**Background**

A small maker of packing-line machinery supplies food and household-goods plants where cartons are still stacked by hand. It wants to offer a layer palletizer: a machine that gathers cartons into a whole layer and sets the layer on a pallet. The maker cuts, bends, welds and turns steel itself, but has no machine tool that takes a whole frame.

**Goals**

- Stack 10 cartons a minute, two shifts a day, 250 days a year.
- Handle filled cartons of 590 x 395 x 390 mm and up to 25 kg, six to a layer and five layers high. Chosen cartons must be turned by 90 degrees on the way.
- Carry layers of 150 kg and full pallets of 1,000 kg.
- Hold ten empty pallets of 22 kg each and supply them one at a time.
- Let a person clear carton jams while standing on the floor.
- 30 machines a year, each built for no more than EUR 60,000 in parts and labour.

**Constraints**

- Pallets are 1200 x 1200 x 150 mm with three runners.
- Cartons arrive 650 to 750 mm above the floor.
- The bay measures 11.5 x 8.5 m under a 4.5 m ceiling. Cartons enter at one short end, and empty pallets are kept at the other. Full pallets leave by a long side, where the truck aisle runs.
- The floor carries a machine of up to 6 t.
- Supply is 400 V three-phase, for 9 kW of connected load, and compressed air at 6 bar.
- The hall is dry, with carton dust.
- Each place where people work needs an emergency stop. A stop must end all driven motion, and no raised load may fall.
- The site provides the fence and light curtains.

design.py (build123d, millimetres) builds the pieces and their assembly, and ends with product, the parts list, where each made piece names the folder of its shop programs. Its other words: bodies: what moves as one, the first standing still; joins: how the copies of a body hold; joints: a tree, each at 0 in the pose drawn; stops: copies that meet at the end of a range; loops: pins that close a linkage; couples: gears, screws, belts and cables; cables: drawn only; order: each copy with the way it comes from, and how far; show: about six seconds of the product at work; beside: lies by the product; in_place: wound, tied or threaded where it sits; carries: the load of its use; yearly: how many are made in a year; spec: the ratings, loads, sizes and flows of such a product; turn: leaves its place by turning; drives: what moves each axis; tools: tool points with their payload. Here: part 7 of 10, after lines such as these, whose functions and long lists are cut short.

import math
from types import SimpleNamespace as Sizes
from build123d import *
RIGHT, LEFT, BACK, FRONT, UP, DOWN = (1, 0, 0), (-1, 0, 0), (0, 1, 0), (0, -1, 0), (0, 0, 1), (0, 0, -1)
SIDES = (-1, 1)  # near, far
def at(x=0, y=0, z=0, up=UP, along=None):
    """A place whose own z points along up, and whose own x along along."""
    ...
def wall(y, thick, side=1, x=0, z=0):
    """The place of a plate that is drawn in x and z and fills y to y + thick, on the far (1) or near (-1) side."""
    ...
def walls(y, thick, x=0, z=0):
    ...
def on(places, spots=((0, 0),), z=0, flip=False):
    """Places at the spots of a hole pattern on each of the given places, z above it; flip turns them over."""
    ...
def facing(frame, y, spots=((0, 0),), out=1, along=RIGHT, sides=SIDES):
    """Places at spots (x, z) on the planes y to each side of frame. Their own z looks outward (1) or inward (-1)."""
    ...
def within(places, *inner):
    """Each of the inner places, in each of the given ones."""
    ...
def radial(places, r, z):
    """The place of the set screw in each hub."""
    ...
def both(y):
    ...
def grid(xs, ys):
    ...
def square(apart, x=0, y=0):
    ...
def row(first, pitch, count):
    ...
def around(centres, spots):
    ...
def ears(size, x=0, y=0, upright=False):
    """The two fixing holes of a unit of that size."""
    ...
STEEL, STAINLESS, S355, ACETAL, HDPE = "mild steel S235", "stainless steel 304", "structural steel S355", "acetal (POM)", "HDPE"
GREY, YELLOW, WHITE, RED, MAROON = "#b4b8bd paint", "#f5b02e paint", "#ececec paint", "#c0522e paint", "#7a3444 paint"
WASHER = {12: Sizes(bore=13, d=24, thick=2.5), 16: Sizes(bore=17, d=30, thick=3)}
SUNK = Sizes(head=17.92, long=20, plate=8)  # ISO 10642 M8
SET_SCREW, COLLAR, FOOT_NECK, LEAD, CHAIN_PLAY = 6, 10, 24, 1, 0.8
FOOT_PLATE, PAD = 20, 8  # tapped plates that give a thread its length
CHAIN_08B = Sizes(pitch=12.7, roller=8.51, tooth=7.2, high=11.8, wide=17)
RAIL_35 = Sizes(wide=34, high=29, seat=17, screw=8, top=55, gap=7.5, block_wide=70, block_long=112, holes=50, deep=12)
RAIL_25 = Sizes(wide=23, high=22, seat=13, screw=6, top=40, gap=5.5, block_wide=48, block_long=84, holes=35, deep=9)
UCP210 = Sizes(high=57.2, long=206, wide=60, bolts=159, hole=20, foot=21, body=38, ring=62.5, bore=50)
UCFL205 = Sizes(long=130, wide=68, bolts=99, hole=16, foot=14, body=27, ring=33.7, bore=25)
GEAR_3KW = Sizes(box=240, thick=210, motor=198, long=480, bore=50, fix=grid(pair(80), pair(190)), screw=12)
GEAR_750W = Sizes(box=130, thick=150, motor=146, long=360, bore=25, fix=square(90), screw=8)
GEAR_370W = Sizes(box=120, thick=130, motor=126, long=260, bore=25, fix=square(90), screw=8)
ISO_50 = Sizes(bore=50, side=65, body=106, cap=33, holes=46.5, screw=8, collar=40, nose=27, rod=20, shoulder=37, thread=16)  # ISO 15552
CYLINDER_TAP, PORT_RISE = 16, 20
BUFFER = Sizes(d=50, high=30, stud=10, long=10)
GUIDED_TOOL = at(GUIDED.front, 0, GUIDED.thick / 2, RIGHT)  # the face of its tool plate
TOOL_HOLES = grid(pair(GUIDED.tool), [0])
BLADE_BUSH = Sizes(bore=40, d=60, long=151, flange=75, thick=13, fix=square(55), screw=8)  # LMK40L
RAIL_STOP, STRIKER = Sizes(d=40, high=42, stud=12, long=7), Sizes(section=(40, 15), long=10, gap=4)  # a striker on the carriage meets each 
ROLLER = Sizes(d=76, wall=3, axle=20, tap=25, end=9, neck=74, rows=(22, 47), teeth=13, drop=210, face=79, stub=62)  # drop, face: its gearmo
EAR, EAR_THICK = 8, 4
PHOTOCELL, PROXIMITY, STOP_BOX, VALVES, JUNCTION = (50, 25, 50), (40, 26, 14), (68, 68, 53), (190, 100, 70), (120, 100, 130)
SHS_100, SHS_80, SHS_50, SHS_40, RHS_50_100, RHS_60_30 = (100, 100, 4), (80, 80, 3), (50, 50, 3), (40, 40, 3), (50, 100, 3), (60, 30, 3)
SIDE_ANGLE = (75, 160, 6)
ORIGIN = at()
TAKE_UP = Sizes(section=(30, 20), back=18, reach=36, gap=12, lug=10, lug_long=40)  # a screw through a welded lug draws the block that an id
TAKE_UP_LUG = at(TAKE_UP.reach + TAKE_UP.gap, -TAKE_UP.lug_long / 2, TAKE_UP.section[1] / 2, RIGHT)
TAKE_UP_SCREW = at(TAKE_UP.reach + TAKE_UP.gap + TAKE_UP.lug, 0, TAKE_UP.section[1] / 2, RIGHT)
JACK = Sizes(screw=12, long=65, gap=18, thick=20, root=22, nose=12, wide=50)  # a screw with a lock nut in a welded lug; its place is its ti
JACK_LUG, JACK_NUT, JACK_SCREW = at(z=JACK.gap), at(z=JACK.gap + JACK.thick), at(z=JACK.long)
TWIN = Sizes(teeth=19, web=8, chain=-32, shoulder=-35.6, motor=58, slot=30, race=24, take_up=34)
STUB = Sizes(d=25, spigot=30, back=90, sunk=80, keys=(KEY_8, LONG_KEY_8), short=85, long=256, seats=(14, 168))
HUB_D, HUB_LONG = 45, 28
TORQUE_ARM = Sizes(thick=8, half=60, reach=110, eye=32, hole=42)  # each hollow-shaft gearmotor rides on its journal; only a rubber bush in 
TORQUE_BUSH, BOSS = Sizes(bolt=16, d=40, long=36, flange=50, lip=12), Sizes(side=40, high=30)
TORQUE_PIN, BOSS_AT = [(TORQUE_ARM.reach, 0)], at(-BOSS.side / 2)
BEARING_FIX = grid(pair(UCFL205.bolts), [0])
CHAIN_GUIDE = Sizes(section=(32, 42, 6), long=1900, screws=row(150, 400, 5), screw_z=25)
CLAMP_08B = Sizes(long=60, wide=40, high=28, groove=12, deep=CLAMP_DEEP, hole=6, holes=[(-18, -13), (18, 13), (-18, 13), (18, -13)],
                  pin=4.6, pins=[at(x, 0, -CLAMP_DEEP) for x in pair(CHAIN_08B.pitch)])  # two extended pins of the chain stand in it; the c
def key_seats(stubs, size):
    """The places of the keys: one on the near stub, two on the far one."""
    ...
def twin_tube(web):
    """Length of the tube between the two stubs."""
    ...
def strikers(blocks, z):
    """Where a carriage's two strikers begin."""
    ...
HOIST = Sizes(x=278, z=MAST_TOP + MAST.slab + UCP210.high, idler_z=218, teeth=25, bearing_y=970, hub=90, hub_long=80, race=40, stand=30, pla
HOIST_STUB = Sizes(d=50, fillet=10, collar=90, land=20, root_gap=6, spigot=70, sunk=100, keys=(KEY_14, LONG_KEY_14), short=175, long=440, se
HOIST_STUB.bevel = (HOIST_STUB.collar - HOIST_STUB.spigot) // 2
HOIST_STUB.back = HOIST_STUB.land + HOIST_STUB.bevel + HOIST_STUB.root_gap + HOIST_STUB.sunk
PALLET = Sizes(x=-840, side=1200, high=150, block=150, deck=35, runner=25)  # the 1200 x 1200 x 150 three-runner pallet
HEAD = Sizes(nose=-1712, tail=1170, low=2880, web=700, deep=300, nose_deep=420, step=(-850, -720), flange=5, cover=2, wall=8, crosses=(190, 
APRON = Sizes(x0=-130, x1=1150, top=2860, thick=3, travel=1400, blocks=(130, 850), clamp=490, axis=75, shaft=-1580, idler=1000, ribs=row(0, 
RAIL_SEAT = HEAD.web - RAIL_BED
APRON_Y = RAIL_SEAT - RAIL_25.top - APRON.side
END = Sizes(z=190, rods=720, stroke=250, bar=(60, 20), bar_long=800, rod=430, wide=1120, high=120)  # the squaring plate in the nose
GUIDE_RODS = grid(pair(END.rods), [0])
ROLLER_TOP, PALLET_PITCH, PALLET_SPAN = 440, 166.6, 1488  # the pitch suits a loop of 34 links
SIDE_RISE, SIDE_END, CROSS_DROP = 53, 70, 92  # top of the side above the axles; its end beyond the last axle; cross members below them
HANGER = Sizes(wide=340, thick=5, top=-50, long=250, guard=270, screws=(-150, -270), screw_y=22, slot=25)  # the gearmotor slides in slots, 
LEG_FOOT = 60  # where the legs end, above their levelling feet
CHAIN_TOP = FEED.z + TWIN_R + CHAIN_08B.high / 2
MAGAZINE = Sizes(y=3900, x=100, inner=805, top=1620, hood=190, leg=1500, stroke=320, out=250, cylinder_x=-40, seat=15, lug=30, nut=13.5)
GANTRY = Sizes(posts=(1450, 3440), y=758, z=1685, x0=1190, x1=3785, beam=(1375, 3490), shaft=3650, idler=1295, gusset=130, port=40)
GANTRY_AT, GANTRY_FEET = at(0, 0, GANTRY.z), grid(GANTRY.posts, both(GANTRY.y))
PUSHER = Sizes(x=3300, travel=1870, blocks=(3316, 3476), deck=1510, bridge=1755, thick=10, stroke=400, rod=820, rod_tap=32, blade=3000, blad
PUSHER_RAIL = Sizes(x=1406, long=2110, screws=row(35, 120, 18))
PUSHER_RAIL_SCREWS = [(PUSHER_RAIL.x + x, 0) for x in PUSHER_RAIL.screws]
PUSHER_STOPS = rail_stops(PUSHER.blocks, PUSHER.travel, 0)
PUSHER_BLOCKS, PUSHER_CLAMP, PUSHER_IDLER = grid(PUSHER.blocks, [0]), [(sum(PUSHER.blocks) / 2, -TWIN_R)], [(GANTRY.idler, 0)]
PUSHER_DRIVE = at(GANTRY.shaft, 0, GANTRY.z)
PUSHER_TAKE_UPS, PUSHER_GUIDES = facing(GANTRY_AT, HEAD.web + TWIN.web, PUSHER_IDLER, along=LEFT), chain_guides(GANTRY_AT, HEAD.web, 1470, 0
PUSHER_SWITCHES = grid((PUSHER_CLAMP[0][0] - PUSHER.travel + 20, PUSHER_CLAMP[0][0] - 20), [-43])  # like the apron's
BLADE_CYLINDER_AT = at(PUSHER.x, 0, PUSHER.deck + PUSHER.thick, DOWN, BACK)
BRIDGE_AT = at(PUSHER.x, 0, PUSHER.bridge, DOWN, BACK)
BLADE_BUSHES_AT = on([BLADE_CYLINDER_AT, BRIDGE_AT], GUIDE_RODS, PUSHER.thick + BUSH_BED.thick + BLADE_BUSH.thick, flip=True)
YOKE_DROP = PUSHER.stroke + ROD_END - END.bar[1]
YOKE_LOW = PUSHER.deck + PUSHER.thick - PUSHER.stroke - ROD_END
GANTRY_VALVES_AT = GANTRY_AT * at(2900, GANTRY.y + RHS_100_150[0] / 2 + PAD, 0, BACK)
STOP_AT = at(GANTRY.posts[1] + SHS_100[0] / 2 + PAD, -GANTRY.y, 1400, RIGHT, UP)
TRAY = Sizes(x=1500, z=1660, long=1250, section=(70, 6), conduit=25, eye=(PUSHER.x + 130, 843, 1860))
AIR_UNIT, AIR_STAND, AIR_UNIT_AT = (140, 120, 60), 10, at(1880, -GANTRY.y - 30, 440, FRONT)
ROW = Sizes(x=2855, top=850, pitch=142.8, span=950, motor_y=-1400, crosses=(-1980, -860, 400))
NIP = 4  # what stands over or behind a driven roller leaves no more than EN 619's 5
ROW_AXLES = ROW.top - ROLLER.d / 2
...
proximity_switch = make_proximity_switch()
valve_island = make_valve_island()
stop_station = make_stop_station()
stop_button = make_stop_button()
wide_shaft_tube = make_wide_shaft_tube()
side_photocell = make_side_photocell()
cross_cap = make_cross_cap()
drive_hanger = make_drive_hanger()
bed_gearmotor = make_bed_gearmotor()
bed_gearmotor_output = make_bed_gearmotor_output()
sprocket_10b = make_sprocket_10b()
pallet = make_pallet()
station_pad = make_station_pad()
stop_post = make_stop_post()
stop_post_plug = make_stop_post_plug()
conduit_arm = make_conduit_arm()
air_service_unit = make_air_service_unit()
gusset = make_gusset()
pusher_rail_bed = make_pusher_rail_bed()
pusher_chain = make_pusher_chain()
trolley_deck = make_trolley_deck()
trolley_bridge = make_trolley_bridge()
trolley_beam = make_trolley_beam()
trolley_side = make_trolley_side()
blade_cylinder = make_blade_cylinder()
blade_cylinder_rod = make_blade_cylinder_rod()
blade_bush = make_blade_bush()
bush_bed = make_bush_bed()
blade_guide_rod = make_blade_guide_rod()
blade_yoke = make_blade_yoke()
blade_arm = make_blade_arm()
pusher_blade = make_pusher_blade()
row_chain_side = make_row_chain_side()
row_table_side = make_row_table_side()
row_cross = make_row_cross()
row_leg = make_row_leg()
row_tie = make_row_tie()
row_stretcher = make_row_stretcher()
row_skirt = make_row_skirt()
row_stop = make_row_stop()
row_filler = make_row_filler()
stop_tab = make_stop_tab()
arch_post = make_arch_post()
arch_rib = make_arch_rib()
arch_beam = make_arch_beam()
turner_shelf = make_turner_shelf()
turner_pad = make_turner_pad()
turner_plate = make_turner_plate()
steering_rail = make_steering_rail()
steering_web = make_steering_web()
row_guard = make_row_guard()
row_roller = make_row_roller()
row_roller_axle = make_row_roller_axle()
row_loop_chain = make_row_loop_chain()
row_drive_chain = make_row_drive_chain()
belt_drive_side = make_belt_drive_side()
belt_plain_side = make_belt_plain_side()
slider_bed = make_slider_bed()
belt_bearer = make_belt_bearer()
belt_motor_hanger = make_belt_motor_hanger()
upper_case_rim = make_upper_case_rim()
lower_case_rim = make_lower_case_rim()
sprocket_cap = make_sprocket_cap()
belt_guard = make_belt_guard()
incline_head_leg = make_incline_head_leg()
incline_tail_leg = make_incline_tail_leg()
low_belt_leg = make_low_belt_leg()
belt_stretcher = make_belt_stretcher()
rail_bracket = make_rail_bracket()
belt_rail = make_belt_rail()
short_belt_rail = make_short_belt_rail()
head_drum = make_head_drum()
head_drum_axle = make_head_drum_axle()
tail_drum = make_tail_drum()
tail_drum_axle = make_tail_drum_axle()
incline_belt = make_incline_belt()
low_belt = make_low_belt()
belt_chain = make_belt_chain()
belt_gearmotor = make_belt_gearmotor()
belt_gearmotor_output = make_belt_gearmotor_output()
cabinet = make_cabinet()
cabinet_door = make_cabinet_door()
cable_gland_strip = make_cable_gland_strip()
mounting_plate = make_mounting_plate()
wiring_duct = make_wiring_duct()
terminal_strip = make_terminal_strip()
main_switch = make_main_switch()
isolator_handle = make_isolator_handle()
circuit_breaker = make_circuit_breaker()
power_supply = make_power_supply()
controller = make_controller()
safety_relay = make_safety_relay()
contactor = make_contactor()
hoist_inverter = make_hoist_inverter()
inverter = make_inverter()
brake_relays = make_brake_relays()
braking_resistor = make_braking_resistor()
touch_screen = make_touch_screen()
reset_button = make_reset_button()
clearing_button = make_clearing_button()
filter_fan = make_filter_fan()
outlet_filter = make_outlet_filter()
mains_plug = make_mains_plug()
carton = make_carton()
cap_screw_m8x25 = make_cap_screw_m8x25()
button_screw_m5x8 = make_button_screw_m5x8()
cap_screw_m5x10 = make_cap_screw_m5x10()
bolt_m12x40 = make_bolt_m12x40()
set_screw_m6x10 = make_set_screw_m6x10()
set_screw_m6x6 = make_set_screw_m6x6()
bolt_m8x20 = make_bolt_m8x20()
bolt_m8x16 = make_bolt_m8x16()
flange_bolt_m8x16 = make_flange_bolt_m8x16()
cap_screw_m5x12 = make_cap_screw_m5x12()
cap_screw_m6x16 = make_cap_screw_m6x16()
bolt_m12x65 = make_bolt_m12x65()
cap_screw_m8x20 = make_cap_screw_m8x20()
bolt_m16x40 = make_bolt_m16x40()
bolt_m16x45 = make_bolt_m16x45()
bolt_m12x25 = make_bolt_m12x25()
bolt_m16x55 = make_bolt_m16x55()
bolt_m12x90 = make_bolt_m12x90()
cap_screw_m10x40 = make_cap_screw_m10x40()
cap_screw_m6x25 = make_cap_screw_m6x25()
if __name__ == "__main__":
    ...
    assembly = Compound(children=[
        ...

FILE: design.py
        *[place * pusher_rail_bed for place in facing(GANTRY_AT, HEAD.web, [(PUSHER_RAIL.x, 0)], -1)],  # Pusher rail bed
        *[place * cap_screw_m6x25 for place in facing(GANTRY_AT, RAIL_SEAT - RAIL_25.seat, PUSHER_RAIL_SCREWS, -1)],  # Cap screw M6x25
        *[place * block_25 for place in facing(GANTRY_AT, RAIL_SEAT, PUSHER_BLOCKS[:1], -1)],  # Block 25
        *[place * block_25 for place in facing(GANTRY_AT, RAIL_SEAT, PUSHER_BLOCKS[1:], -1)],  # Block 25
        *[place * rail_stop for place in facing(GANTRY_AT, HEAD.web, PUSHER_STOPS, -1)],  # Rail stop
        *[place * bolt_m12x40 for place in facing(PUSHER_DRIVE, HEAD.web, BEARING_FIX, -1)],  # Bolt M12x40
        PUSHER_DRIVE * at(0, -twin_tube(HEAD.web) / 2, 0, UP, BACK) * wide_shaft_tube,  # Wide shaft tube-2
        *[place * short_stub for place in facing(PUSHER_DRIVE, HEAD.web + TWIN.shoulder, sides=[-1])],  # Short stub
        *[place * long_stub for place in facing(PUSHER_DRIVE, HEAD.web + TWIN.shoulder, sides=[1])],  # Long stub
        *[place * key_8 for place in key_seats(facing(PUSHER_DRIVE, HEAD.web + TWIN.shoulder), STUB)[:2]],  # Key 8
        *[place * sprocket_08b for place in facing(PUSHER_DRIVE, HEAD.web + TWIN.chain)],  # Sprocket 08B
        *[place * set_screw_m6x10 for place in radial(facing(PUSHER_DRIVE, HEAD.web + TWIN.chain), HUB_D / 2, HUB_LONG / 2)],  # Set screw M6x10
        *[place * flange_bearing for place in facing(PUSHER_DRIVE, HEAD.web + TWIN.web)],  # Flange bearing
        *[place * flange_bearing_ring for place in facing(PUSHER_DRIVE, HEAD.web + TWIN.web)],  # Flange bearing ring
        *[place * washer_m12 for place in facing(PUSHER_DRIVE, HEAD.web + TWIN.web + UCFL205.foot, BEARING_FIX)],  # Washer M12
        *[place * nyloc_nut_m12 for place in facing(PUSHER_DRIVE, HEAD.web + TWIN.web + UCFL205.foot + WASHER[12].thick, BEARING_FIX)],  # Nyloc nut M12
        *[place * set_screw_m6x6 for place in radial(facing(PUSHER_DRIVE, HEAD.web + TWIN.web, along=RIGHT), STUB.d / 2 + 6, UCFL205.body + COLLAR / 2)],  # Set screw M6x6
        key_seats(facing(PUSHER_DRIVE, HEAD.web + TWIN.shoulder), STUB)[2] * long_key_8,  # Long key 8-4
        *[place * brake_gearmotor for place in facing(PUSHER_DRIVE, HEAD.web + TWIN.motor, along=DOWN, sides=[1])],  # Brake gearmotor
        *[place * brake_gearmotor_output for place in facing(PUSHER_DRIVE, HEAD.web + TWIN.motor, sides=[1])],  # Brake gearmotor output
        *[place * motor_bracket for place in facing(PUSHER_DRIVE, HEAD.web + TWIN.motor - TORQUE_ARM.thick, sides=[1])],  # Motor bracket
        *[place * bolt_m8x20 for place in on(facing(PUSHER_DRIVE, HEAD.web + TWIN.motor, along=DOWN, sides=[1]), GEAR_750W.fix, -TORQUE_ARM.thick, flip=True)],  # Bolt M8x20
        *[place * tapped_boss for place in within(facing(PUSHER_DRIVE, HEAD.web + TWIN.web, TORQUE_PIN, sides=[1]), BOSS_AT)],  # Tapped boss
        *[place * torque_bush for place in facing(PUSHER_DRIVE, HEAD.web + TWIN.web + BOSS.high, TORQUE_PIN, sides=[1])],  # Torque bush
        *[place * bolt_m16x55 for place in facing(PUSHER_DRIVE, HEAD.web + TWIN.web + BOSS.high + TORQUE_BUSH.long, TORQUE_PIN, sides=[1])],  # Bolt M16x55
        *[place * set_screw_m6x6 for place in radial(facing(PUSHER_DRIVE, HEAD.web + TWIN.motor, sides=[1]), STUB.d / 2 + 6, GEAR_750W.thick + COLLAR / 2)],  # Set screw M6x6
        *[place * idler_08b for place in facing(GANTRY_AT, HEAD.web + TWIN.chain, PUSHER_IDLER, -1)],  # Idler 08B
        *[place * idler_08b_ring for place in facing(GANTRY_AT, HEAD.web + TWIN.chain, PUSHER_IDLER, -1)],  # Idler 08B ring
        *[place * bolt_m12x90 for place in facing(GANTRY_AT, HEAD.web + TWIN.chain - idler_top(CHAIN_08B), PUSHER_IDLER, -1)],  # Bolt M12x90
        *[place * take_up_lug for place in within(PUSHER_TAKE_UPS, TAKE_UP_LUG)],  # Take up lug
        *[place * take_up_block for place in PUSHER_TAKE_UPS],  # Take up block
        *[place * cap_screw_m10x40 for place in within(PUSHER_TAKE_UPS, TAKE_UP_SCREW)],  # Cap screw M10x40
        *[place * washer_m12 for place in facing(GANTRY_AT, HEAD.web + TWIN.web + TAKE_UP.section[1], PUSHER_IDLER)],  # Washer M12
        *[place * nyloc_nut_m12 for place in facing(GANTRY_AT, HEAD.web + TWIN.web + TAKE_UP.section[1] + WASHER[12].thick, PUSHER_IDLER)],  # Nyloc nut M12
        *[place * proximity_switch for place in facing(GANTRY_AT, HEAD.web, PUSHER_SWITCHES, -1, sides=[1])],  # Proximity switch
        *[place * cap_screw_m5x10 for place in facing(GANTRY_AT, HEAD.web - EAR_THICK, around(PUSHER_SWITCHES, ears(PROXIMITY)), -1, sides=[1])],  # Cap screw M5x10
        GANTRY_VALVES_AT * valve_island,  # Valve island-3
        AIR_UNIT_AT * air_service_unit,  # Air service unit-1
        STOP_AT * stop_station,  # Stop station-1
        STOP_AT * stop_button,  # Stop button-1
        *[place * cap_screw_m5x10 for place in on(GANTRY_VALVES_AT, ears(VALVES), EAR_THICK) + on(AIR_UNIT_AT, ears(AIR_UNIT), EAR_THICK) + on(STOP_AT, ears(STOP_BOX), EAR_THICK)],  # Cap screw M5x10
        # Row former and turner
        *[at(ROW_LEFT, y, ROW_AXLES - CROSS_DROP) * row_cross for y in ROW.crosses],  # Row cross
        ROW_BED.sides[0] * row_chain_side,  # Row chain side-1
        at(ROW_LEFT, ROW_END, ARCH.low, DOWN, FRONT) * row_table_side,  # Row table side-1
        *[at(ROW_RIGHT, y, ROW_AXLES, RIGHT, DOWN) * cross_cap for y in ROW.crosses],  # Cross cap
        ROW_BED.hanger * drive_hanger,  # Drive hanger-3
        *[at(x, ROW_END, ROW_STOP.z, FRONT) * stop_tab for x in ROW_STOP.xs],  # Stop tab
        *[at(x, y, LEG_FOOT, BACK, UP) * row_leg for x, y in ROW_LEGS],  # Row leg
        *[place * row_tie for place in on(ROW_TIES_AT, z=BOSS.high)],  # Row tie
        *[place * washer_m16 for place in on(ROW_TIES_AT, z=BOSS.high + 12)],  # Washer M16
        *[place * bolt_m16x40 for place in on(ROW_TIES_AT, z=BOSS.high + 12 + WASHER[16].thick)],  # Bolt M16x40
        *[at(ROW_LEFT + 82, y, 300) * row_stretcher for y in ROW.crosses],  # Row stretcher
        at(ROW_LEFT, 0, 0, RIGHT) * row_skirt,  # Row skirt-1
        *[at(ARCH_X, y, ARCH.low, BACK, UP) * arch_post for y in ARCH.ys],  # Arch post
        at(ARCH_X, ARCH.ys[0] - SHS_50[0] / 2, ARCH.top - RHS_50_100[1] / 2, UP, BACK) * arch_beam,  # Arch beam-1
        at(ARCH_X + 3, ARCH.ys[0] + SHS_50[0] / 2, ARCH.top - RHS_50_100[1], LEFT) * gusset,  # Gusset-5
        *[at(ROW_LEFT - SIDE_ANGLE[2], y + 21 * end + ARCH.rib / 2, ARCH.low - SIDE_ANGLE[2], FRONT) * arch_rib for end, y in zip(SIDES, ARCH.ys)],  # Arch rib
        *[place * turner_pad for place in on(TURNER_AT, TURNER.pads, -TURNER.shelf - TURNER.pad)],  # Turner pad
        at(0, 0, ROW_RIM) * steering_web,  # Steering web-1
        at(ROW.x, 0, ROW.top + NIP, RIGHT, UP) * steering_rail,  # Steering rail-1
        *[place * foot_plate for place in on(ORIGIN, ROW_LEGS, LEG_FOOT, flip=True)],  # Foot plate
        *[place * lock_nut_m16 for place in on(ORIGIN, ROW_LEGS, LEG_FOOT - FOOT_PLATE, flip=True)],  # Lock nut M16
        *[place * foot for place in on(ORIGIN, ROW_LEGS)],  # Foot
        *[at(ARCH_X, y + end * SHS_50[0] / 2, ARCH.top - RHS_50_100[1] / 2, (0, end, 0)) * tube_plug_50x100 for end, y in zip(SIDES, ARCH.ys)],  # Tube plug 50x100
        TURNER_AT * at(0, 0, -TURNER.shelf) * turner_shelf,  # Turner shelf-1
        TURNER_AT * guided_cylinder,  # Guided cylinder-5
        TURNER_AT * guided_cylinder_slide,  # Guided cylinder slide-5
        *[place * bolt_m8x20 for place in on(TURNER_AT, guided_fix(TURNER.stroke), -TURNER.shelf, flip=True)],  # Bolt M8x20
        TURNER_AT * GUIDED_TOOL * turner_plate,  # Turner plate-1
        *[place * sunk_screw_m8x20 for place in on(TURNER_AT * GUIDED_TOOL, TOOL_HOLES, SUNK.plate)],  # Sunk screw M8x20
        *[place * bolt_m8x16 for place in on(TURNER_AT, around(TURNER.pads, TURNER.fix))],  # Bolt M8x16
        ROW_BED.motor * bed_gearmotor,  # Bed gearmotor-3
        ROW_BED.motor * bed_gearmotor_output,  # Bed gearmotor output-3
        *[place * jack_lug for place in within(ROW_BED.jack, JACK_LUG)],  # Jack lug
        *[place * lock_nut_m12 for place in within(ROW_BED.jack, JACK_NUT)],  # Lock nut M12
        *[place * bolt_m12x65 for place in within(ROW_BED.jack, JACK_SCREW)],  # Bolt M12x65
        *[place * bolt_m8x20 for place in on(ROW_BED.motor, GEAR_750W.fix, -HANGER.thick, flip=True)],  # Bolt M8x20
        ROW_BED.wheel * sprocket_10b,  # Sprocket 10B-3
        *[place * set_screw_m6x10 for place in radial([ROW_BED.wheel], HUB_D / 2, HUB_LONG / 2)],  # Set screw M6x10
        *[place * row_roller for place in ROW_BED.rollers],  # Row roller
        *[place * row_roller_axle for place in ROW_BED.rollers],  # Row roller axle
        *[place * bolt_m12x25 for place in facing(ROW_BED.at, ROW_BED.span / 2 + SIDE_ANGLE[2], grid(ROW_BED.xs, [0]))],  # Bolt M12x25
        ROW_BED.drive_chain * row_drive_chain,  # Row drive chain-1
        *[place * row_loop_chain for place in ROW_BED.loops],  # Row loop chain
        ROW_BED.guard * row_guard,  # Row guard-1
        *[place * button_screw_m5x8 for place in ROW_BED.guard_screws],  # Button screw M5x8
        at(0, ROW_END + 6, 0, FRONT) * row_stop,  # Row stop-1
        at(ROW_LEFT + ROLLER.end, ROW_END - ROW_FILLER.section[0] / 2, ROW_FILLER.z) * row_filler,  # Row filler-1
        *[at(x, ROW_END + 6, z, BACK) * bolt_m8x16 for x, z in ROW_STOP_BOLTS],  # Bolt M8x16
        *[place * side_photocell for place in ARCH_EYES_AT],  # Side photocell
        *[place * cap_screw_m5x10 for place in on(ARCH_EYES_AT, ears(PHOTOCELL), EAR_THICK)],  # Cap screw M5x10
        *[place * eye_pad for place in on(ROW_EYES_AT, z=-PAD)],  # Eye pad
        *[place * side_photocell for place in ROW_EYES_AT],  # Side photocell
        *[place * cap_screw_m5x10 for place in on(ROW_EYES_AT, ears(PHOTOCELL), EAR_THICK)],  # Cap screw M5x10
        # Pusher trolley
        BLADE_CYLINDER_AT * trolley_deck,  # Trolley deck-1
        at(PUSHER.x + 130, -APRON_Y, PUSHER.deck + PUSHER.thick + SHS_80[1] / 2, UP, BACK) * trolley_beam,  # Trolley beam-1
        *[place * trolley_side for place in walls(APRON_Y, APRON.side, 0, GANTRY.z)],  # Trolley side
        *[place * striker for place in facing(GANTRY_AT, APRON_Y + APRON.side, strikers(PUSHER.blocks, 0))],  # Striker
        BRIDGE_AT * trolley_bridge,  # Trolley bridge-1
        at(*TRAY.eye, RIGHT) * conduit_arm,  # Conduit arm-1
        BLADE_CYLINDER_AT * blade_cylinder,  # Blade cylinder-1
        BLADE_CYLINDER_AT * at(0, 0, PUSHER.stroke) * blade_cylinder_rod,  # Blade cylinder rod-1
        *[place * cap_screw_m8x20 for place in on(BLADE_CYLINDER_AT, square(ISO_50.holes), PUSHER.thick)],  # Cap screw M8x20
        *[place * blade_bush for place in BLADE_BUSHES_AT],  # Blade bush
        *[place * bush_bed for place in on([BLADE_CYLINDER_AT, BRIDGE_AT], GUIDE_RODS, PUSHER.thick)],  # Bush bed
        *[place * cap_screw_m8x25 for place in on(BLADE_BUSHES_AT, BLADE_BUSH.fix, flip=True)],  # Cap screw M8x25
        *[place * rod_nut_m16 for place in on(BLADE_CYLINDER_AT, z=YOKE_DROP - 8)],  # Rod nut M16
        BLADE_CYLINDER_AT * at(-END.bar_long / 2, 0, YOKE_DROP) * blade_yoke,  # Blade yoke-1
        *[place * blade_arm for place in walls(PUSHER.arms / 2, 8, PUSHER.blade + PUSHER.blade_thick, YOKE_LOW)],  # Blade arm
        at(PUSHER.blade, -PUSHER.blade_wide / 2, PUSHER.blade_low + PUSHER.blade_high / 2, RIGHT) * pusher_blade,  # Pusher blade-1
        *[place * blade_guide_rod for place in on(BLADE_CYLINDER_AT, GUIDE_RODS, YOKE_DROP, flip=True)],  # Blade guide rod
        *[place * washer_m16 for place in on(BLADE_CYLINDER_AT, GUIDE_RODS, YOKE_DROP + END.bar[1])],  # Washer M16
        *[place * bolt_m16x45 for place in on(BLADE_CYLINDER_AT, GUIDE_RODS, YOKE_DROP + END.bar[1] + WASHER[16].thick)],  # Bolt M16x45
        facing(GANTRY_AT, RAIL_SEAT - RAIL_25.top, PUSHER_CLAMP, -1)[0] * chain_clamp,  # Chain clamp-3
        facing(GANTRY_AT, RAIL_SEAT - RAIL_25.top, PUSHER_CLAMP, -1)[1] * chain_clamp,  # Chain clamp-4
        *[place * cap_screw_m6x16 for place in facing(GANTRY_AT, APRON_Y, around(PUSHER_BLOCKS, square(RAIL_25.holes)) + around(PUSHER_CLAMP, CLAMP_08B.holes), -1)],  # Cap screw M6x16
        *[place * chain_guide for place in PUSHER_GUIDES.at],  # Chain guide

        *[place * cap_screw_m5x12 for place in facing(GANTRY_AT, HEAD.web - CHAIN_GUIDE.section[2], PUSHER_GUIDES.screws, -1)],  # Cap screw M5x12
        *[PUSHER_DRIVE * at(0, y, 0, BACK, LEFT) * pusher_chain for y in both(HEAD.web + TWIN.chain)],  # Pusher chain
        # The incline belt
        *[INCLINE_AT * at(x, -BELT.span / 2, BELT_R - 23, UP, BACK) * belt_bearer for x in BELT.bearers],  # Belt bearer
        INCLINE_AT * wall(BELT.span / 2, BELT.side, -1) * belt_drive_side,  # Belt drive side-1
        INCLINE_AT * wall(BELT.span / 2, BELT.side) * belt_plain_side,  # Belt plain side-1
        INCLINE_AT * at(0, 0, BELT_R - 3) * slider_bed,  # Slider bed-1
        INCLINE_AT * wall(BELT.span / 2 - ROLLER.face, HANGER.thick, -1) * belt_motor_hanger,  # Belt motor hanger-1
        INCLINE_AT * CASE_AT * upper_case_rim,  # Upper case rim-1
        INCLINE_AT * CASE_AT * lower_case_rim,  # Lower case rim-1
        *[INCLINE_AT * at(x, side * (BELT.span / 2 + BELT.side), 0, (side, 0, 0), (0, side, 0)) * rail_bracket for x, side in [(BELT.swing + 60, -1), *grid(BELT.brackets, SIDES)[1:]]],  # Rail bracket
        *[place * short_belt_rail for place in facing(INCLINE_AT, BELT.span / 2 + BELT.side - BELT.rail_in, [(BELT.swing, BELT.rail_z)], -1, sides=[-1])],  # Short belt rail
        *[place * belt_rail for place in facing(INCLINE_AT, BELT.span / 2 + BELT.side - BELT.rail_in, [(0, BELT.rail_z)], -1, sides=[1])],  # Belt rail
        *[at(x, belt_legs(INCLINE_AT)[0].Y, LEG_FOOT, BACK, UP) * incline_head_leg for x in BELT_LEG_X],  # Incline head leg
        *[at(x, belt_legs(INCLINE_AT)[1].Y, LEG_FOOT, BACK, UP) * incline_tail_leg for x in BELT_LEG_X],  # Incline tail leg
        *[at(BELT_LEG_X[0] + SHS_50[0] / 2, top.Y, 220) * belt_stretcher for top in belt_legs(INCLINE_AT)],  # Belt stretcher
        *[place * foot_plate for place in on(ORIGIN, belt_feet(INCLINE_AT), LEG_FOOT, flip=True)],  # Foot plate
        *[place * lock_nut_m16 for place in on(ORIGIN, belt_feet(INCLINE_AT), LEG_FOOT - FOOT_PLATE, flip=True)],  # Lock nut M16
        *[place * foot for place in on(ORIGIN, belt_feet(INCLINE_AT))],  # Foot
        *[at(x, top.Y, round(top.Z + 25)) * tube_plug_50 for top in belt_legs(INCLINE_AT) for x in BELT_LEG_X],  # Tube plug 50
        *[place * belt_gearmotor for place in facing(INCLINE_AT, BELT.span / 2 - ROLLER.face, [BELT.motor], -1, sides=[-1])],  # Belt gearmotor
        *[place * belt_gearmotor_output for place in facing(INCLINE_AT, BELT.span / 2 - ROLLER.face, [BELT.motor], -1, sides=[-1])],  # Belt gearmotor output
        *[place * jack_lug for place in within([INCLINE_AT * BELT_JACK], JACK_LUG)],  # Jack lug
        *[place * lock_nut_m12 for place in within([INCLINE_AT * BELT_JACK], JACK_NUT)],  # Lock nut M12
        *[place * bolt_m12x65 for place in within([INCLINE_AT * BELT_JACK], JACK_SCREW)],  # Bolt M12x65
        *[place * bolt_m8x20 for place in facing(INCLINE_AT, BELT.span / 2 - ROLLER.face + HANGER.thick, around([BELT.motor], GEAR_370W.fix), sides=[-1])],  # Bolt M8x20
        *[place * sprocket_10b for place in facing(INCLINE_AT, BELT.span / 2 - ROLLER.rows[0], [BELT.motor], -1, sides=[-1])],  # Sprocket 10B
        *[place * set_screw_m6x10 for place in radial(facing(INCLINE_AT, BELT.span / 2 - ROLLER.rows[0], [BELT.motor], -1, sides=[-1]), HUB_D / 2, HUB_LONG / 2)],  # Set screw M6x10
        INCLINE_AT * at(0, -BELT.span / 2, 0, BACK) * head_drum,  # Head drum-1
        INCLINE_AT * at(0, -BELT.span / 2, 0, BACK) * head_drum_axle,  # Head drum axle-1
        INCLINE_AT * at(BELT.centres, -BELT.span / 2, 0, BACK) * tail_drum,  # Tail drum-1
        INCLINE_AT * at(BELT.centres, -BELT.span / 2, 0, BACK) * tail_drum_axle,  # Tail drum axle-1
        *[place * bolt_m12x25 for place in facing(INCLINE_AT, BELT.span / 2 + BELT.side)],  # Bolt M12x25
        *[place * take_up_lug for place in within(within([INCLINE_AT], *BELT_TAKE_UPS), TAKE_UP_LUG)],  # Take up lug
        *[place * take_up_block for place in within([INCLINE_AT], *BELT_TAKE_UPS)],  # Take up block
        *[place * cap_screw_m10x40 for place in within(within([INCLINE_AT], *BELT_TAKE_UPS), TAKE_UP_SCREW)],  # Cap screw M10x40
        *[place * bolt_m12x40 for place in on(within([INCLINE_AT], *BELT_TAKE_UPS), z=TAKE_UP.section[1])],  # Bolt M12x40
        INCLINE_AT * at(0, ROLLER.rows[0] - BELT.span / 2, 0, FRONT) * belt_chain,  # Belt chain-1
        INCLINE_AT * CASE_AT * sprocket_cap,  # Sprocket cap-1
        *[place * button_screw_m5x8 for place in within([INCLINE_AT], *CAP_SCREWS)],  # Button screw M5x8
        INCLINE_AT * at(0, BELT_Y, 0, FRONT) * incline_belt,  # Incline belt-1
        *[place * belt_guard for place in facing(INCLINE_AT, BELT.span / 2 + BELT.side, [BELT.motor], sides=[-1])],  # Belt guard
        *[place * button_screw_m5x8 for place in facing(INCLINE_AT, BELT.span / 2 + BELT.side + 3, BELT_GUARD_SCREWS, sides=[-1])],  # Button screw M5x8
        # The low belt
        *[LOW_BELT_AT * at(x, -BELT.span / 2, BELT_R - 23, UP, BACK) * belt_bearer for x in BELT.bearers],  # Belt bearer
        LOW_BELT_AT * wall(BELT.span / 2, BELT.side, -1) * belt_drive_side,  # Belt drive side-2
        LOW_BELT_AT * wall(BELT.span / 2, BELT.side) * belt_plain_side,  # Belt plain side-2
        LOW_BELT_AT * at(0, 0, BELT_R - 3) * slider_bed,  # Slider bed-2
        LOW_BELT_AT * wall(BELT.span / 2 - ROLLER.face, HANGER.thick, -1) * belt_motor_hanger,  # Belt motor hanger-2
        LOW_BELT_AT * CASE_AT * upper_case_rim,  # Upper case rim-2
        LOW_BELT_AT * CASE_AT * lower_case_rim,  # Lower case rim-2
        *[LOW_BELT_AT * at(x, side * (BELT.span / 2 + BELT.side), 0, (side, 0, 0), (0, side, 0)) * rail_bracket for x, side in grid(BELT.brackets, SIDES)],  # Rail bracket
        *[place * belt_rail for place in facing(LOW_BELT_AT, BELT.span / 2 + BELT.side - BELT.rail_in, [(0, BELT.rail_z)], -1)],  # Belt rail
        *[at(x, belt_legs(LOW_BELT_AT)[0].Y, LEG_FOOT, BACK, UP) * low_belt_leg for x in BELT_LEG_X],  # Low belt leg
        *[at(x, belt_legs(LOW_BELT_AT)[1].Y, LEG_FOOT, BACK, UP) * low_belt_leg for x in BELT_LEG_X],  # Low belt leg
        *[at(BELT_LEG_X[0] + SHS_50[0] / 2, top.Y, 220) * belt_stretcher for top in belt_legs(LOW_BELT_AT)],  # Belt stretcher
        *[place * foot_plate for place in on(ORIGIN, belt_feet(LOW_BELT_AT), LEG_FOOT, flip=True)],  # Foot plate
        *[place * lock_nut_m16 for place in on(ORIGIN, belt_feet(LOW_BELT_AT), LEG_FOOT - FOOT_PLATE, flip=True)],  # Lock nut M16
        *[place * foot for place in on(ORIGIN, belt_feet(LOW_BELT_AT))],  # Foot
        *[at(x, top.Y, round(top.Z + 25)) * tube_plug_50 for top in belt_legs(LOW_BELT_AT) for x in BELT_LEG_X],  # Tube plug 50
        *[place * belt_gearmotor for place in facing(LOW_BELT_AT, BELT.span / 2 - ROLLER.face, [BELT.motor], -1, sides=[-1])],  # Belt gearmotor
        *[place * belt_gearmotor_output for place in facing(LOW_BELT_AT, BELT.span / 2 - ROLLER.face, [BELT.motor], -1, sides=[-1])],  # Belt gearmotor output
        *[place * jack_lug for place in within([LOW_BELT_AT * BELT_JACK], JACK_LUG)],  # Jack lug
        *[place * lock_nut_m12 for place in within([LOW_BELT_AT * BELT_JACK], JACK_NUT)],  # Lock nut M12
        *[place * bolt_m12x65 for place in within([LOW_BELT_AT * BELT_JACK], JACK_SCREW)],  # Bolt M12x65
        *[place * bolt_m8x20 for place in facing(LOW_BELT_AT, BELT.span / 2 - ROLLER.face + HANGER.thick, around([BELT.motor], GEAR_370W.fix), sides=[-1])],  # Bolt M8x20
        *[place * sprocket_10b for place in facing(LOW_BELT_AT, BELT.span / 2 - ROLLER.rows[0], [BELT.motor], -1, sides=[-1])],  # Sprocket 10B
        *[place * set_screw_m6x10 for place in radial(facing(LOW_BELT_AT, BELT.span / 2 - ROLLER.rows[0], [BELT.motor], -1, sides=[-1]), HUB_D / 2, HUB_LONG / 2)],  # Set screw M6x10
        LOW_BELT_AT * at(0, -BELT.span / 2, 0, BACK) * head_drum,  # Head drum-2
        LOW_BELT_AT * at(0, -BELT.span / 2, 0, BACK) * head_drum_axle,  # Head drum axle-2
        LOW_BELT_AT * at(BELT.centres, -BELT.span / 2, 0, BACK) * tail_drum,  # Tail drum-2
        LOW_BELT_AT * at(BELT.centres, -BELT.span / 2, 0, BACK) * tail_drum_axle,  # Tail drum axle-2
        *[place * bolt_m12x25 for place in facing(LOW_BELT_AT, BELT.span / 2 + BELT.side)],  # Bolt M12x25
        *[place * take_up_lug for place in within(within([LOW_BELT_AT], *BELT_TAKE_UPS), TAKE_UP_LUG)],  # Take up lug
        *[place * take_up_block for place in within([LOW_BELT_AT], *BELT_TAKE_UPS)],  # Take up block
        *[place * cap_screw_m10x40 for place in within(within([LOW_BELT_AT], *BELT_TAKE_UPS), TAKE_UP_SCREW)],  # Cap screw M10x40
        *[place * bolt_m12x40 for place in on(within([LOW_BELT_AT], *BELT_TAKE_UPS), z=TAKE_UP.section[1])],  # Bolt M12x40
        LOW_BELT_AT * at(0, ROLLER.rows[0] - BELT.span / 2, 0, FRONT) * belt_chain,  # Belt chain-2
        LOW_BELT_AT * CASE_AT * sprocket_cap,  # Sprocket cap-2
        *[place * button_screw_m5x8 for place in within([LOW_BELT_AT], *CAP_SCREWS)],  # Button screw M5x8
        LOW_BELT_AT * at(0, BELT_Y, 0, FRONT) * low_belt,  # Low belt-1
        *[place * belt_guard for place in facing(LOW_BELT_AT, BELT.span / 2 + BELT.side, [BELT.motor], sides=[-1])],  # Belt guard
        *[place * button_screw_m5x8 for place in facing(LOW_BELT_AT, BELT.span / 2 + BELT.side + 3, BELT_GUARD_SCREWS, sides=[-1])],  # Button screw M5x8
        # Stop buttons
        *[place * stop_post for place in STOP_POSTS_AT],  # Stop post
        *[place * stop_post_plug for place in within(STOP_POSTS_AT, at(STOP_POST.long, up=RIGHT))],  # Stop post plug
        *[place * station_pad for place in on(STOP_PADS_AT, z=-PAD)],  # Station pad
        *[place * stop_station for place in FIELD_STOPS_AT],  # Stop station
        *[place * stop_button for place in FIELD_STOPS_AT],  # Stop button
        *[place * cap_screw_m5x10 for place in on(FIELD_STOPS_AT, ears(STOP_BOX), EAR_THICK)],  # Cap screw M5x10
        # Control cabinet
        CABINET_AT * cabinet,  # Cabinet-1
        CABINET_AT * at(0, CABINET.plinth, CABINET.boss + CABINET.plate + STRIP.wire, BACK) * cable_gland_strip,  # Cable gland strip-1
        CABINET_AT * at(0, 0, CABINET.boss) * mounting_plate,  # Mounting plate-1
        *[place * wiring_duct for place in on(PANEL_AT, DUCT.at)],  # Wiring duct
        PANEL_AT * at(0, STRIP.z) * terminal_strip,  # Terminal strip-1
        *[place * main_switch for place in on(PANEL_AT, MAIN_SWITCH.at)],  # Main switch
        *[place * circuit_breaker for place in on(PANEL_AT, BREAKER.at)],  # Circuit breaker
        *[place * power_supply for place in on(PANEL_AT, SUPPLY.at)],  # Power supply
        *[place * controller for place in on(PANEL_AT, PLC.at)],  # Controller
        *[place * safety_relay for place in on(PANEL_AT, SAFETY.at)],  # Safety relay
        *[place * contactor for place in on(PANEL_AT, CONTACTOR.at)],  # Contactor
        *[place * hoist_inverter for place in on(PANEL_AT, HOIST_INVERTER.at)],  # Hoist inverter
        *[place * inverter for place in on(PANEL_AT, INVERTER.at)],  # Inverter
        *[place * brake_relays for place in on(PANEL_AT, BRAKE_RELAYS.at)],  # Brake relays
        *[place * braking_resistor for place in on(PANEL_AT, RESISTOR.at)],  # Braking resistor
        *[place * cap_screw_m5x10 for place in on(PANEL_AT, PANEL_SCREWS, EAR_THICK)],  # Cap screw M5x10
        *[place * flange_bolt_m8x16 for place in on(PANEL_AT, CABINET.studs)],  # Flange bolt M8x16
        DOOR_AT * cabinet_door,  # Cabinet door-1
        *[place * touch_screen for place in on(DOOR_AT, SCREEN.at)],  # Touch screen
        *[place * stop_station for place in on(DOOR_AT, DOOR_STOP.at)],  # Stop station
        *[place * stop_button for place in on(DOOR_AT, DOOR_STOP.at)],  # Stop button
        *[place * reset_button for place in on(DOOR_AT, RESET.at)],  # Reset button
        *[place * clearing_button for place in on(DOOR_AT, CLEARING.at)],  # Clearing button
        *[place * isolator_handle for place in on(DOOR_AT, SWITCH_HANDLE.at)],  # Isolator handle
        *[place * filter_fan for place in on(DOOR_AT, FAN.at)],  # Filter fan
        *[place * outlet_filter for place in on(DOOR_AT, OUTLET.at)],  # Outlet filter
        *[place * cap_screw_m5x10 for place in on(DOOR_AT, DOOR_SCREWS, EAR_THICK)],  # Cap screw M5x10
        PLUG_AT * mains_plug,  # Mains plug-1
        # Pallets and cartons
        at(PALLET.x, 0, ROLLER_TOP) * pallet,  # Pallet-1
        at(PALLET.x, MAGAZINE.y, CHAIN_TOP) * pallet,  # Pallet-2
        *[at(x, y, APRON.top, UP, BACK) * carton for x, y in LAYER],  # Carton
        BELT_CARTON_AT * carton,  # Carton-7
        *[stack * at(0, 0, z) * carton for z in row(0, CARTON.high, STACK_TIERS) for stack in STACKS_AT],  # Carton
    ])

product = {
    "name": "Low-infeed portal layer palletizer for cartons",
    "yearly": 30,
    "pieces": {
        "Heavy foot": bought("levelling foot M20 x 90, steel base 160 with two anchor holes, 3000 kg", "steel", "dark grey paint", 1700, stud(20, FOOT_NECK, 110)),
        "Foot": bought("levelling foot M16 x 100, steel base 120 with two anchor holes, 1000 kg", "steel", "black paint", 950, stud(16, FOOT_NECK, 130)),
        "Lock nut M20": {"bought": "ISO4035 M20"},
        "Lock nut M16": {"bought": "ISO4035 M16"},
        "Lock nut M12": {"bought": "ISO4035 M12"},
        "Buffer": bought("polyurethane stop buffer 50 x 30, stud M10", "TPU", "black rubber", 110, stud(BUFFER.stud, 0, -BUFFER.long)),
        "Key 14": bought("parallel key DIN6885 A 14 x 9 x 80, steel C45", "steel C45", "steel", 76),
        "Long key 14": bought("parallel key DIN6885 A 14 x 9 x 160, steel C45", "steel C45", "steel", 155),
        "Key 10": bought("parallel key DIN6885 A 10 x 8 x 70, steel C45", "steel C45", "steel", 43),
        "Key 8": bought("parallel key DIN6885 A 8 x 7 x 25, steel C45", "steel C45", "steel", 10),
        "Long key 8": bought("parallel key DIN6885 A 8 x 7 x 56, steel C45", "steel C45", "steel", 24),
        "Rail stop": bought("polyurethane stop roller 40 x 42 on a steel core, stud M12", "TPU", "black rubber", 140, stud(RAIL_STOP.stud, 0, -RAIL_STOP.long)),
        "Striker": made("striker", STEEL, GREY),
        "Nyloc nut M6": {"bought": "ISO7040 M6"},
        "Nyloc nut M12": {"bought": "ISO7040 M12"},
        "Nyloc nut M16": {"bought": "ISO7040 M16"},
        "Washer M12": {"bought": "ISO7089 M12"},
        "Washer M16": {"bought": "ISO7089 M16"},
        "Sunk screw M8x20": {"bought": "ISO10642 M8x20"},
        "Rod nut M16": {"bought": "ISO4035 M16x1.5"},
        "Block 25": bought("profile rail and carriage 25, standard, 26.5 kN", "bearing steel", "ground steel", 510, tapped(6, square(RAIL_25.holes), RAIL_25.top, RAIL_25.top - RAIL_25.deep)),
        "Short stub": made("short_stub", S355, "dark grey paint"),
        "Long stub": made("long_stub", S355, "dark grey paint"),
        "Sprocket 08B": bought("sprocket 08B-1, 19 teeth, hardened, bore 25, keyway 8", "steel C45", "steel", 420, hub_thread(STUB.d, HUB_D, HUB_LONG / 2)),
        "Idler 08B": bought("idler sprocket 08B-1, 19 teeth, with sealed ball bearing", "steel C45", "steel", 260),
        "Idler 08B ring": bought("idler sprocket 08B-1, 19 teeth, with sealed ball bearing", "bearing steel", "steel", 140),
        "Flange bearing": bought("self-aligning two-bolt flange ball bearing, series 205, shaft 25", "cast iron", "green paint", 535),
        "Flange bearing ring": bought("self-aligning two-bolt flange ball bearing, series 205, shaft 25", "bearing steel 100Cr6", "bright steel", 86, hub_thread(UCFL205.bore, UCFL205.ring + 4, UCFL205.body + COLLAR / 2)),
        "Motor bracket": made("motor_bracket", STEEL, GREY),
        "Torque bush": bought("flanged rubber torque bush 40 x 36, bonded to a steel sleeve for M16", "rubber", "black rubber", 90),
        "Tapped boss": made("tapped_boss", STEEL, GREY),
        "Take up block": made("take_up_block", STEEL, "zinc steel"),
        "Take up lug": made("take_up_lug", STEEL, GREY),
        "Jack lug": made("jack_lug", STEEL, GREY, threads=tapped(JACK.screw, [(0, 0)], 0, JACK.thick)),
        "Brake gearmotor": bought("bevel geared motor 0.75 kW 400 V, 12:1, hollow shaft 25, with brake and encoder", "aluminium", "#c4c8cc paint", 19000, case_threads(GEAR_750W)),
        "Brake gearmotor output": bought("bevel geared motor 0.75 kW 400 V, 12:1, hollow shaft 25, with brake and encoder", "steel", "steel", 1100, collar_thread(GEAR_750W)),
        "Chain clamp": made("chain_clamp", STEEL, "zinc steel"),
        "Chain guide": made("chain_guide", HDPE, "black plastic"),
        "Guided cylinder": bought("guided air cylinder 50 x 100 with reed switches, 1178 N at 6 bar", "aluminium", "anodised aluminium", 3000, tapped(8, guided_fix(100), 0, CYLINDER_TAP)),
        "Guided cylinder slide": bought("guided air cylinder 50 x 100 with reed switches, 1178 N at 6 bar", "chromed steel C45", "chrome", 2400, slide_threads()),
        "Linear bush": bought("flanged linear ball bush LMK25L, 25 x 40 x 112", "bearing steel", "bright steel", 560),
        "Tube plug 40": bought("ribbed plug for tube 40 x 40 x 3", "LDPE", "#b4b8bd plastic", 7),
        "Tube plug 50": bought("ribbed plug for tube 50 x 50 x 3", "LDPE", "#b4b8bd plastic", 10),
        "Tube plug 80": bought("ribbed plug for tube 80 x 80 x 3", "LDPE", "#b4b8bd plastic", 23),
        "Tube plug 100": bought("ribbed plug for tube 100 x 100 x 4", "LDPE", "#b4b8bd plastic", 34),
        "Tube plug 50x100": bought("ribbed plug for tube 50 x 100 x 3", "LDPE", "#b4b8bd plastic", 19),
        "Tube plug 100x150": bought("ribbed plug for tube 100 x 150 x 3", "LDPE", "#b4b8bd plastic", 50),
        "Foot plate": made("foot_plate", STEEL, GREY),
        "Valve pad": made("valve_pad", STEEL, GREY),
        "Eye pad": made("eye_pad", STEEL, GREY),
        "Photocell": bought("photoelectric sensor 24 V, M12 plug", "ABS", "black plastic", 70),
        "Proximity switch": bought("flat inductive proximity sensor 24 V, range 10 mm", "PBT-GF30", "orange plastic", 40),
        "Valve island": bought("valve island, six 5/3 solenoid valves 24 V, with regulator", "aluminium", "anodised aluminium", 1900),
        "Pressure regulator": bought("relieving pressure regulator G1/4 with gauge, locked at 2 bar", "aluminium", "anodised aluminium", 300),
        "Stop station": bought("emergency stop station 68 x 68 with fixing ears, 40 mm head, 2 NC", "ABS", "yellow plastic", 125),
        "Stop button": bought("emergency stop station 68 x 68 with fixing ears, 40 mm head, 2 NC", "PA6", "red plastic", 14),
        "Front post": made("front_post", STEEL, GREY),
        "Nut plate": made("nut_plate", STEEL, GREY),
        "Rear post": made("rear_post", STEEL, GREY),
        "Mast sole": made("mast_sole", STEEL, GREY),
        "Front post cap": made("front_post_cap", STEEL, GREY),
        "Rear post cap": made("rear_post_cap", STEEL, GREY),
        "Mast skin": made("mast_skin", STEEL, GREY),
        "Ladder": made("ladder", STEEL, GREY),
        "Weight guide": made("weight_guide", STEEL, GREY),
        "Rail pad": made("rail_pad", STEEL, GREY),
        "Buffer pad": made("buffer_pad", STEEL, GREY),
        "Buffer lug": made("buffer_lug", STEEL, GREY),
        "Idler stand": made("idler_stand", STEEL, GREY),
        "Mast tail": made("mast_tail", STEEL, GREY),
        "Tail flange": made("tail_flange", STEEL, GREY),
        "Beam end cap": made("beam_end_cap", STEEL, GREY),
        "Foot pad": made("foot_pad", STEEL, GREY),
        "Base rail": made("base_rail", STEEL, GREY),
        "Base rib": made("base_rib", STEEL, GREY),
        "Base end beam": made("base_end_beam", STEEL, GREY),
        "Base cross beam": made("base_cross_beam", STEEL, GREY),
        "Base flange": made("base_flange", STEEL, GREY),
        "Conveyor seat": made("conveyor_seat", STEEL, GREY),
        "Lift cylinder mount": made("lift_cylinder_mount", STEEL, GREY),
        "Cable hatch": made("cable_hatch", STEEL, "#8d9196 paint"),
        "Beam hatch": made("beam_hatch", STEEL, "black paint"),
        "Conduit holder": made("conduit_holder", STEEL, GREY),
        "Conduit bush": bought("rubber bush, bore 32, for a 38 hole in 8 mm plate", "rubber", "black rubber", 7),
        "Shoe washer": bought("wide washer ISO 7093, 8.4 x 24 x 2", "steel", "zinc steel", 6),
        "Box pad": made("box_pad", STEEL, GREY),
        "Earth lug": bought("earth cable lug M6 with serrated washer", "copper", "tinned copper", 5),
        "Hoist rail": bought("profile rail and carriage 35, standard, 49.5 kN", "bearing steel", "blackened steel", 19400),
        "Hoist rail bed": bought("steel-filled epoxy levelling putty, with shims at each screw, 1100 g", "epoxy", "dark grey plastic", 1100),
        "Block 35": bought("profile rail and carriage 35, standard, 49.5 kN", "bearing steel", "ground steel", 1450, tapped(8, square(RAIL_35.holes), RAIL_35.top, RAIL_35.top - RAIL_35.deep)),
        "Hoist idler": bought("idler sprocket 16B-1, 25 teeth, with sealed ball bearing", "steel C45", "steel", 3800),
        "Hoist idler ring": bought("idler sprocket 16B-1, 25 teeth, with sealed ball bearing", "bearing steel", "steel", 380),
        "Chain switch": bought("safety position switch with roller lever, 2 NC", "zinc", "yellow paint", 220),
        "Pin sleeve": made("pin_sleeve", STEEL, GREY),
        "Parking pin": bought("clevis pin with head, 30 x 200, steel C45", "steel C45", "zinc steel", 1200),
        "Weight slab": made("weight_slab", STEEL, MAROON),
        "Weight core": made("weight_core", STEEL, MAROON),
        "Weight lug": made("weight_lug", STEEL, MAROON),
        "Weight shoe": made("weight_shoe", ACETAL, "white plastic"),
        "Weight rest": made("weight_rest", STEEL, GREY),
        "Hoist chain clamp": made("hoist_chain_clamp", STEEL, "zinc steel"),
        "Pin keeper": made("pin_keeper", STEEL, "zinc steel"),
        "Top beam": made("top_beam", STEEL, GREY),
        "Soffit": made("soffit", STEEL, GREY),
        "Bearing deck": made("bearing_deck", STEEL, GREY),
        "Hoist motor plate": made("hoist_motor_plate", STEEL, GREY),
        "Torque lug": made("torque_lug", STEEL, GREY),
        "Hoist tube": made("hoist_tube", S355, "dark grey paint"),
        "Hoist short stub": made("hoist_short_stub", S355, "dark grey paint"),
        "Hoist long stub": made("hoist_long_stub", S355, "dark grey paint"),
        "Hoist bearing": bought("self-aligning plummer block ball bearing, series 210, shaft 50", "cast iron", "green paint", 2450),
        "Hoist bearing ring": bought("self-aligning plummer block ball bearing, series 210, shaft 50", "bearing steel 100Cr6", "bright steel", 351, hub_thread(UCP210.bore, UCP210.ring + 4, (UCP210.body + COLLAR) / 2)),
        "Hoist sprocket": bought("sprocket 16B-1, 25 teeth, hardened, bore 50, keyway 14", "steel C45", "steel", 5100, hub_thread(HOIST_STUB.d, HOIST.hub, HOIST.hub_long / 2)),
        "Hoist chain": bought("roller chain 16B-1, simplex, 310 pitches, with four long pins", "steel", "blackened steel", 21400),
        "Hoist gearmotor": bought("helical-bevel geared motor 3 kW 400 V, 30:1, hollow shaft 50, with 40 N m brake and encoder", "cast iron", "#c4c8cc paint", 78000, case_threads(GEAR_3KW)),
        "Hoist gearmotor output": bought("helical-bevel geared motor 3 kW 400 V, 30:1, hollow shaft 50, with 40 N m brake and encoder", "steel", "steel", 2900, collar_thread(GEAR_3KW)),
        "Hood": made("hood", STEEL, YELLOW),
        "Hood end": made("hood_end", STEEL, YELLOW),
        "Head web": made("head_web", STEEL, YELLOW),
        "Head top flange": made("head_top_flange", STEEL, YELLOW),
        "Head bottom flange": made("head_bottom_flange", STEEL, YELLOW),
        "Nose top": made("nose_top", STEEL, YELLOW),
        "Short nose top": made("short_nose_top", STEEL, YELLOW),
        "Nose wall": made("nose_wall", STEEL, YELLOW),
        "Cover post": made("cover_post", STEEL, YELLOW),
        "Cover strip": made("cover_strip", STEEL, YELLOW),
        "Near cover": made("near_cover", STEEL, YELLOW),
        "Far cover": made("far_cover", STEEL, YELLOW),
        "Grommet": bought("rubber grommet for an 80 hole in 2 mm sheet", "rubber", "black rubber", 40),
        "Lead grommet": bought("rubber bush, bore 5, for a 10 hole in 2 mm sheet", "rubber", "black rubber", 1),
        "Tail side": made("tail_side", STEEL, YELLOW),
        "Tail end": made("tail_end", STEEL, YELLOW),
        "Tail cap": bought("snap-in blanking cap for an 84 hole in 3 mm sheet", "TPE", "white plastic", 20),
        "Carriage cheek": made("carriage_cheek", STEEL, YELLOW),
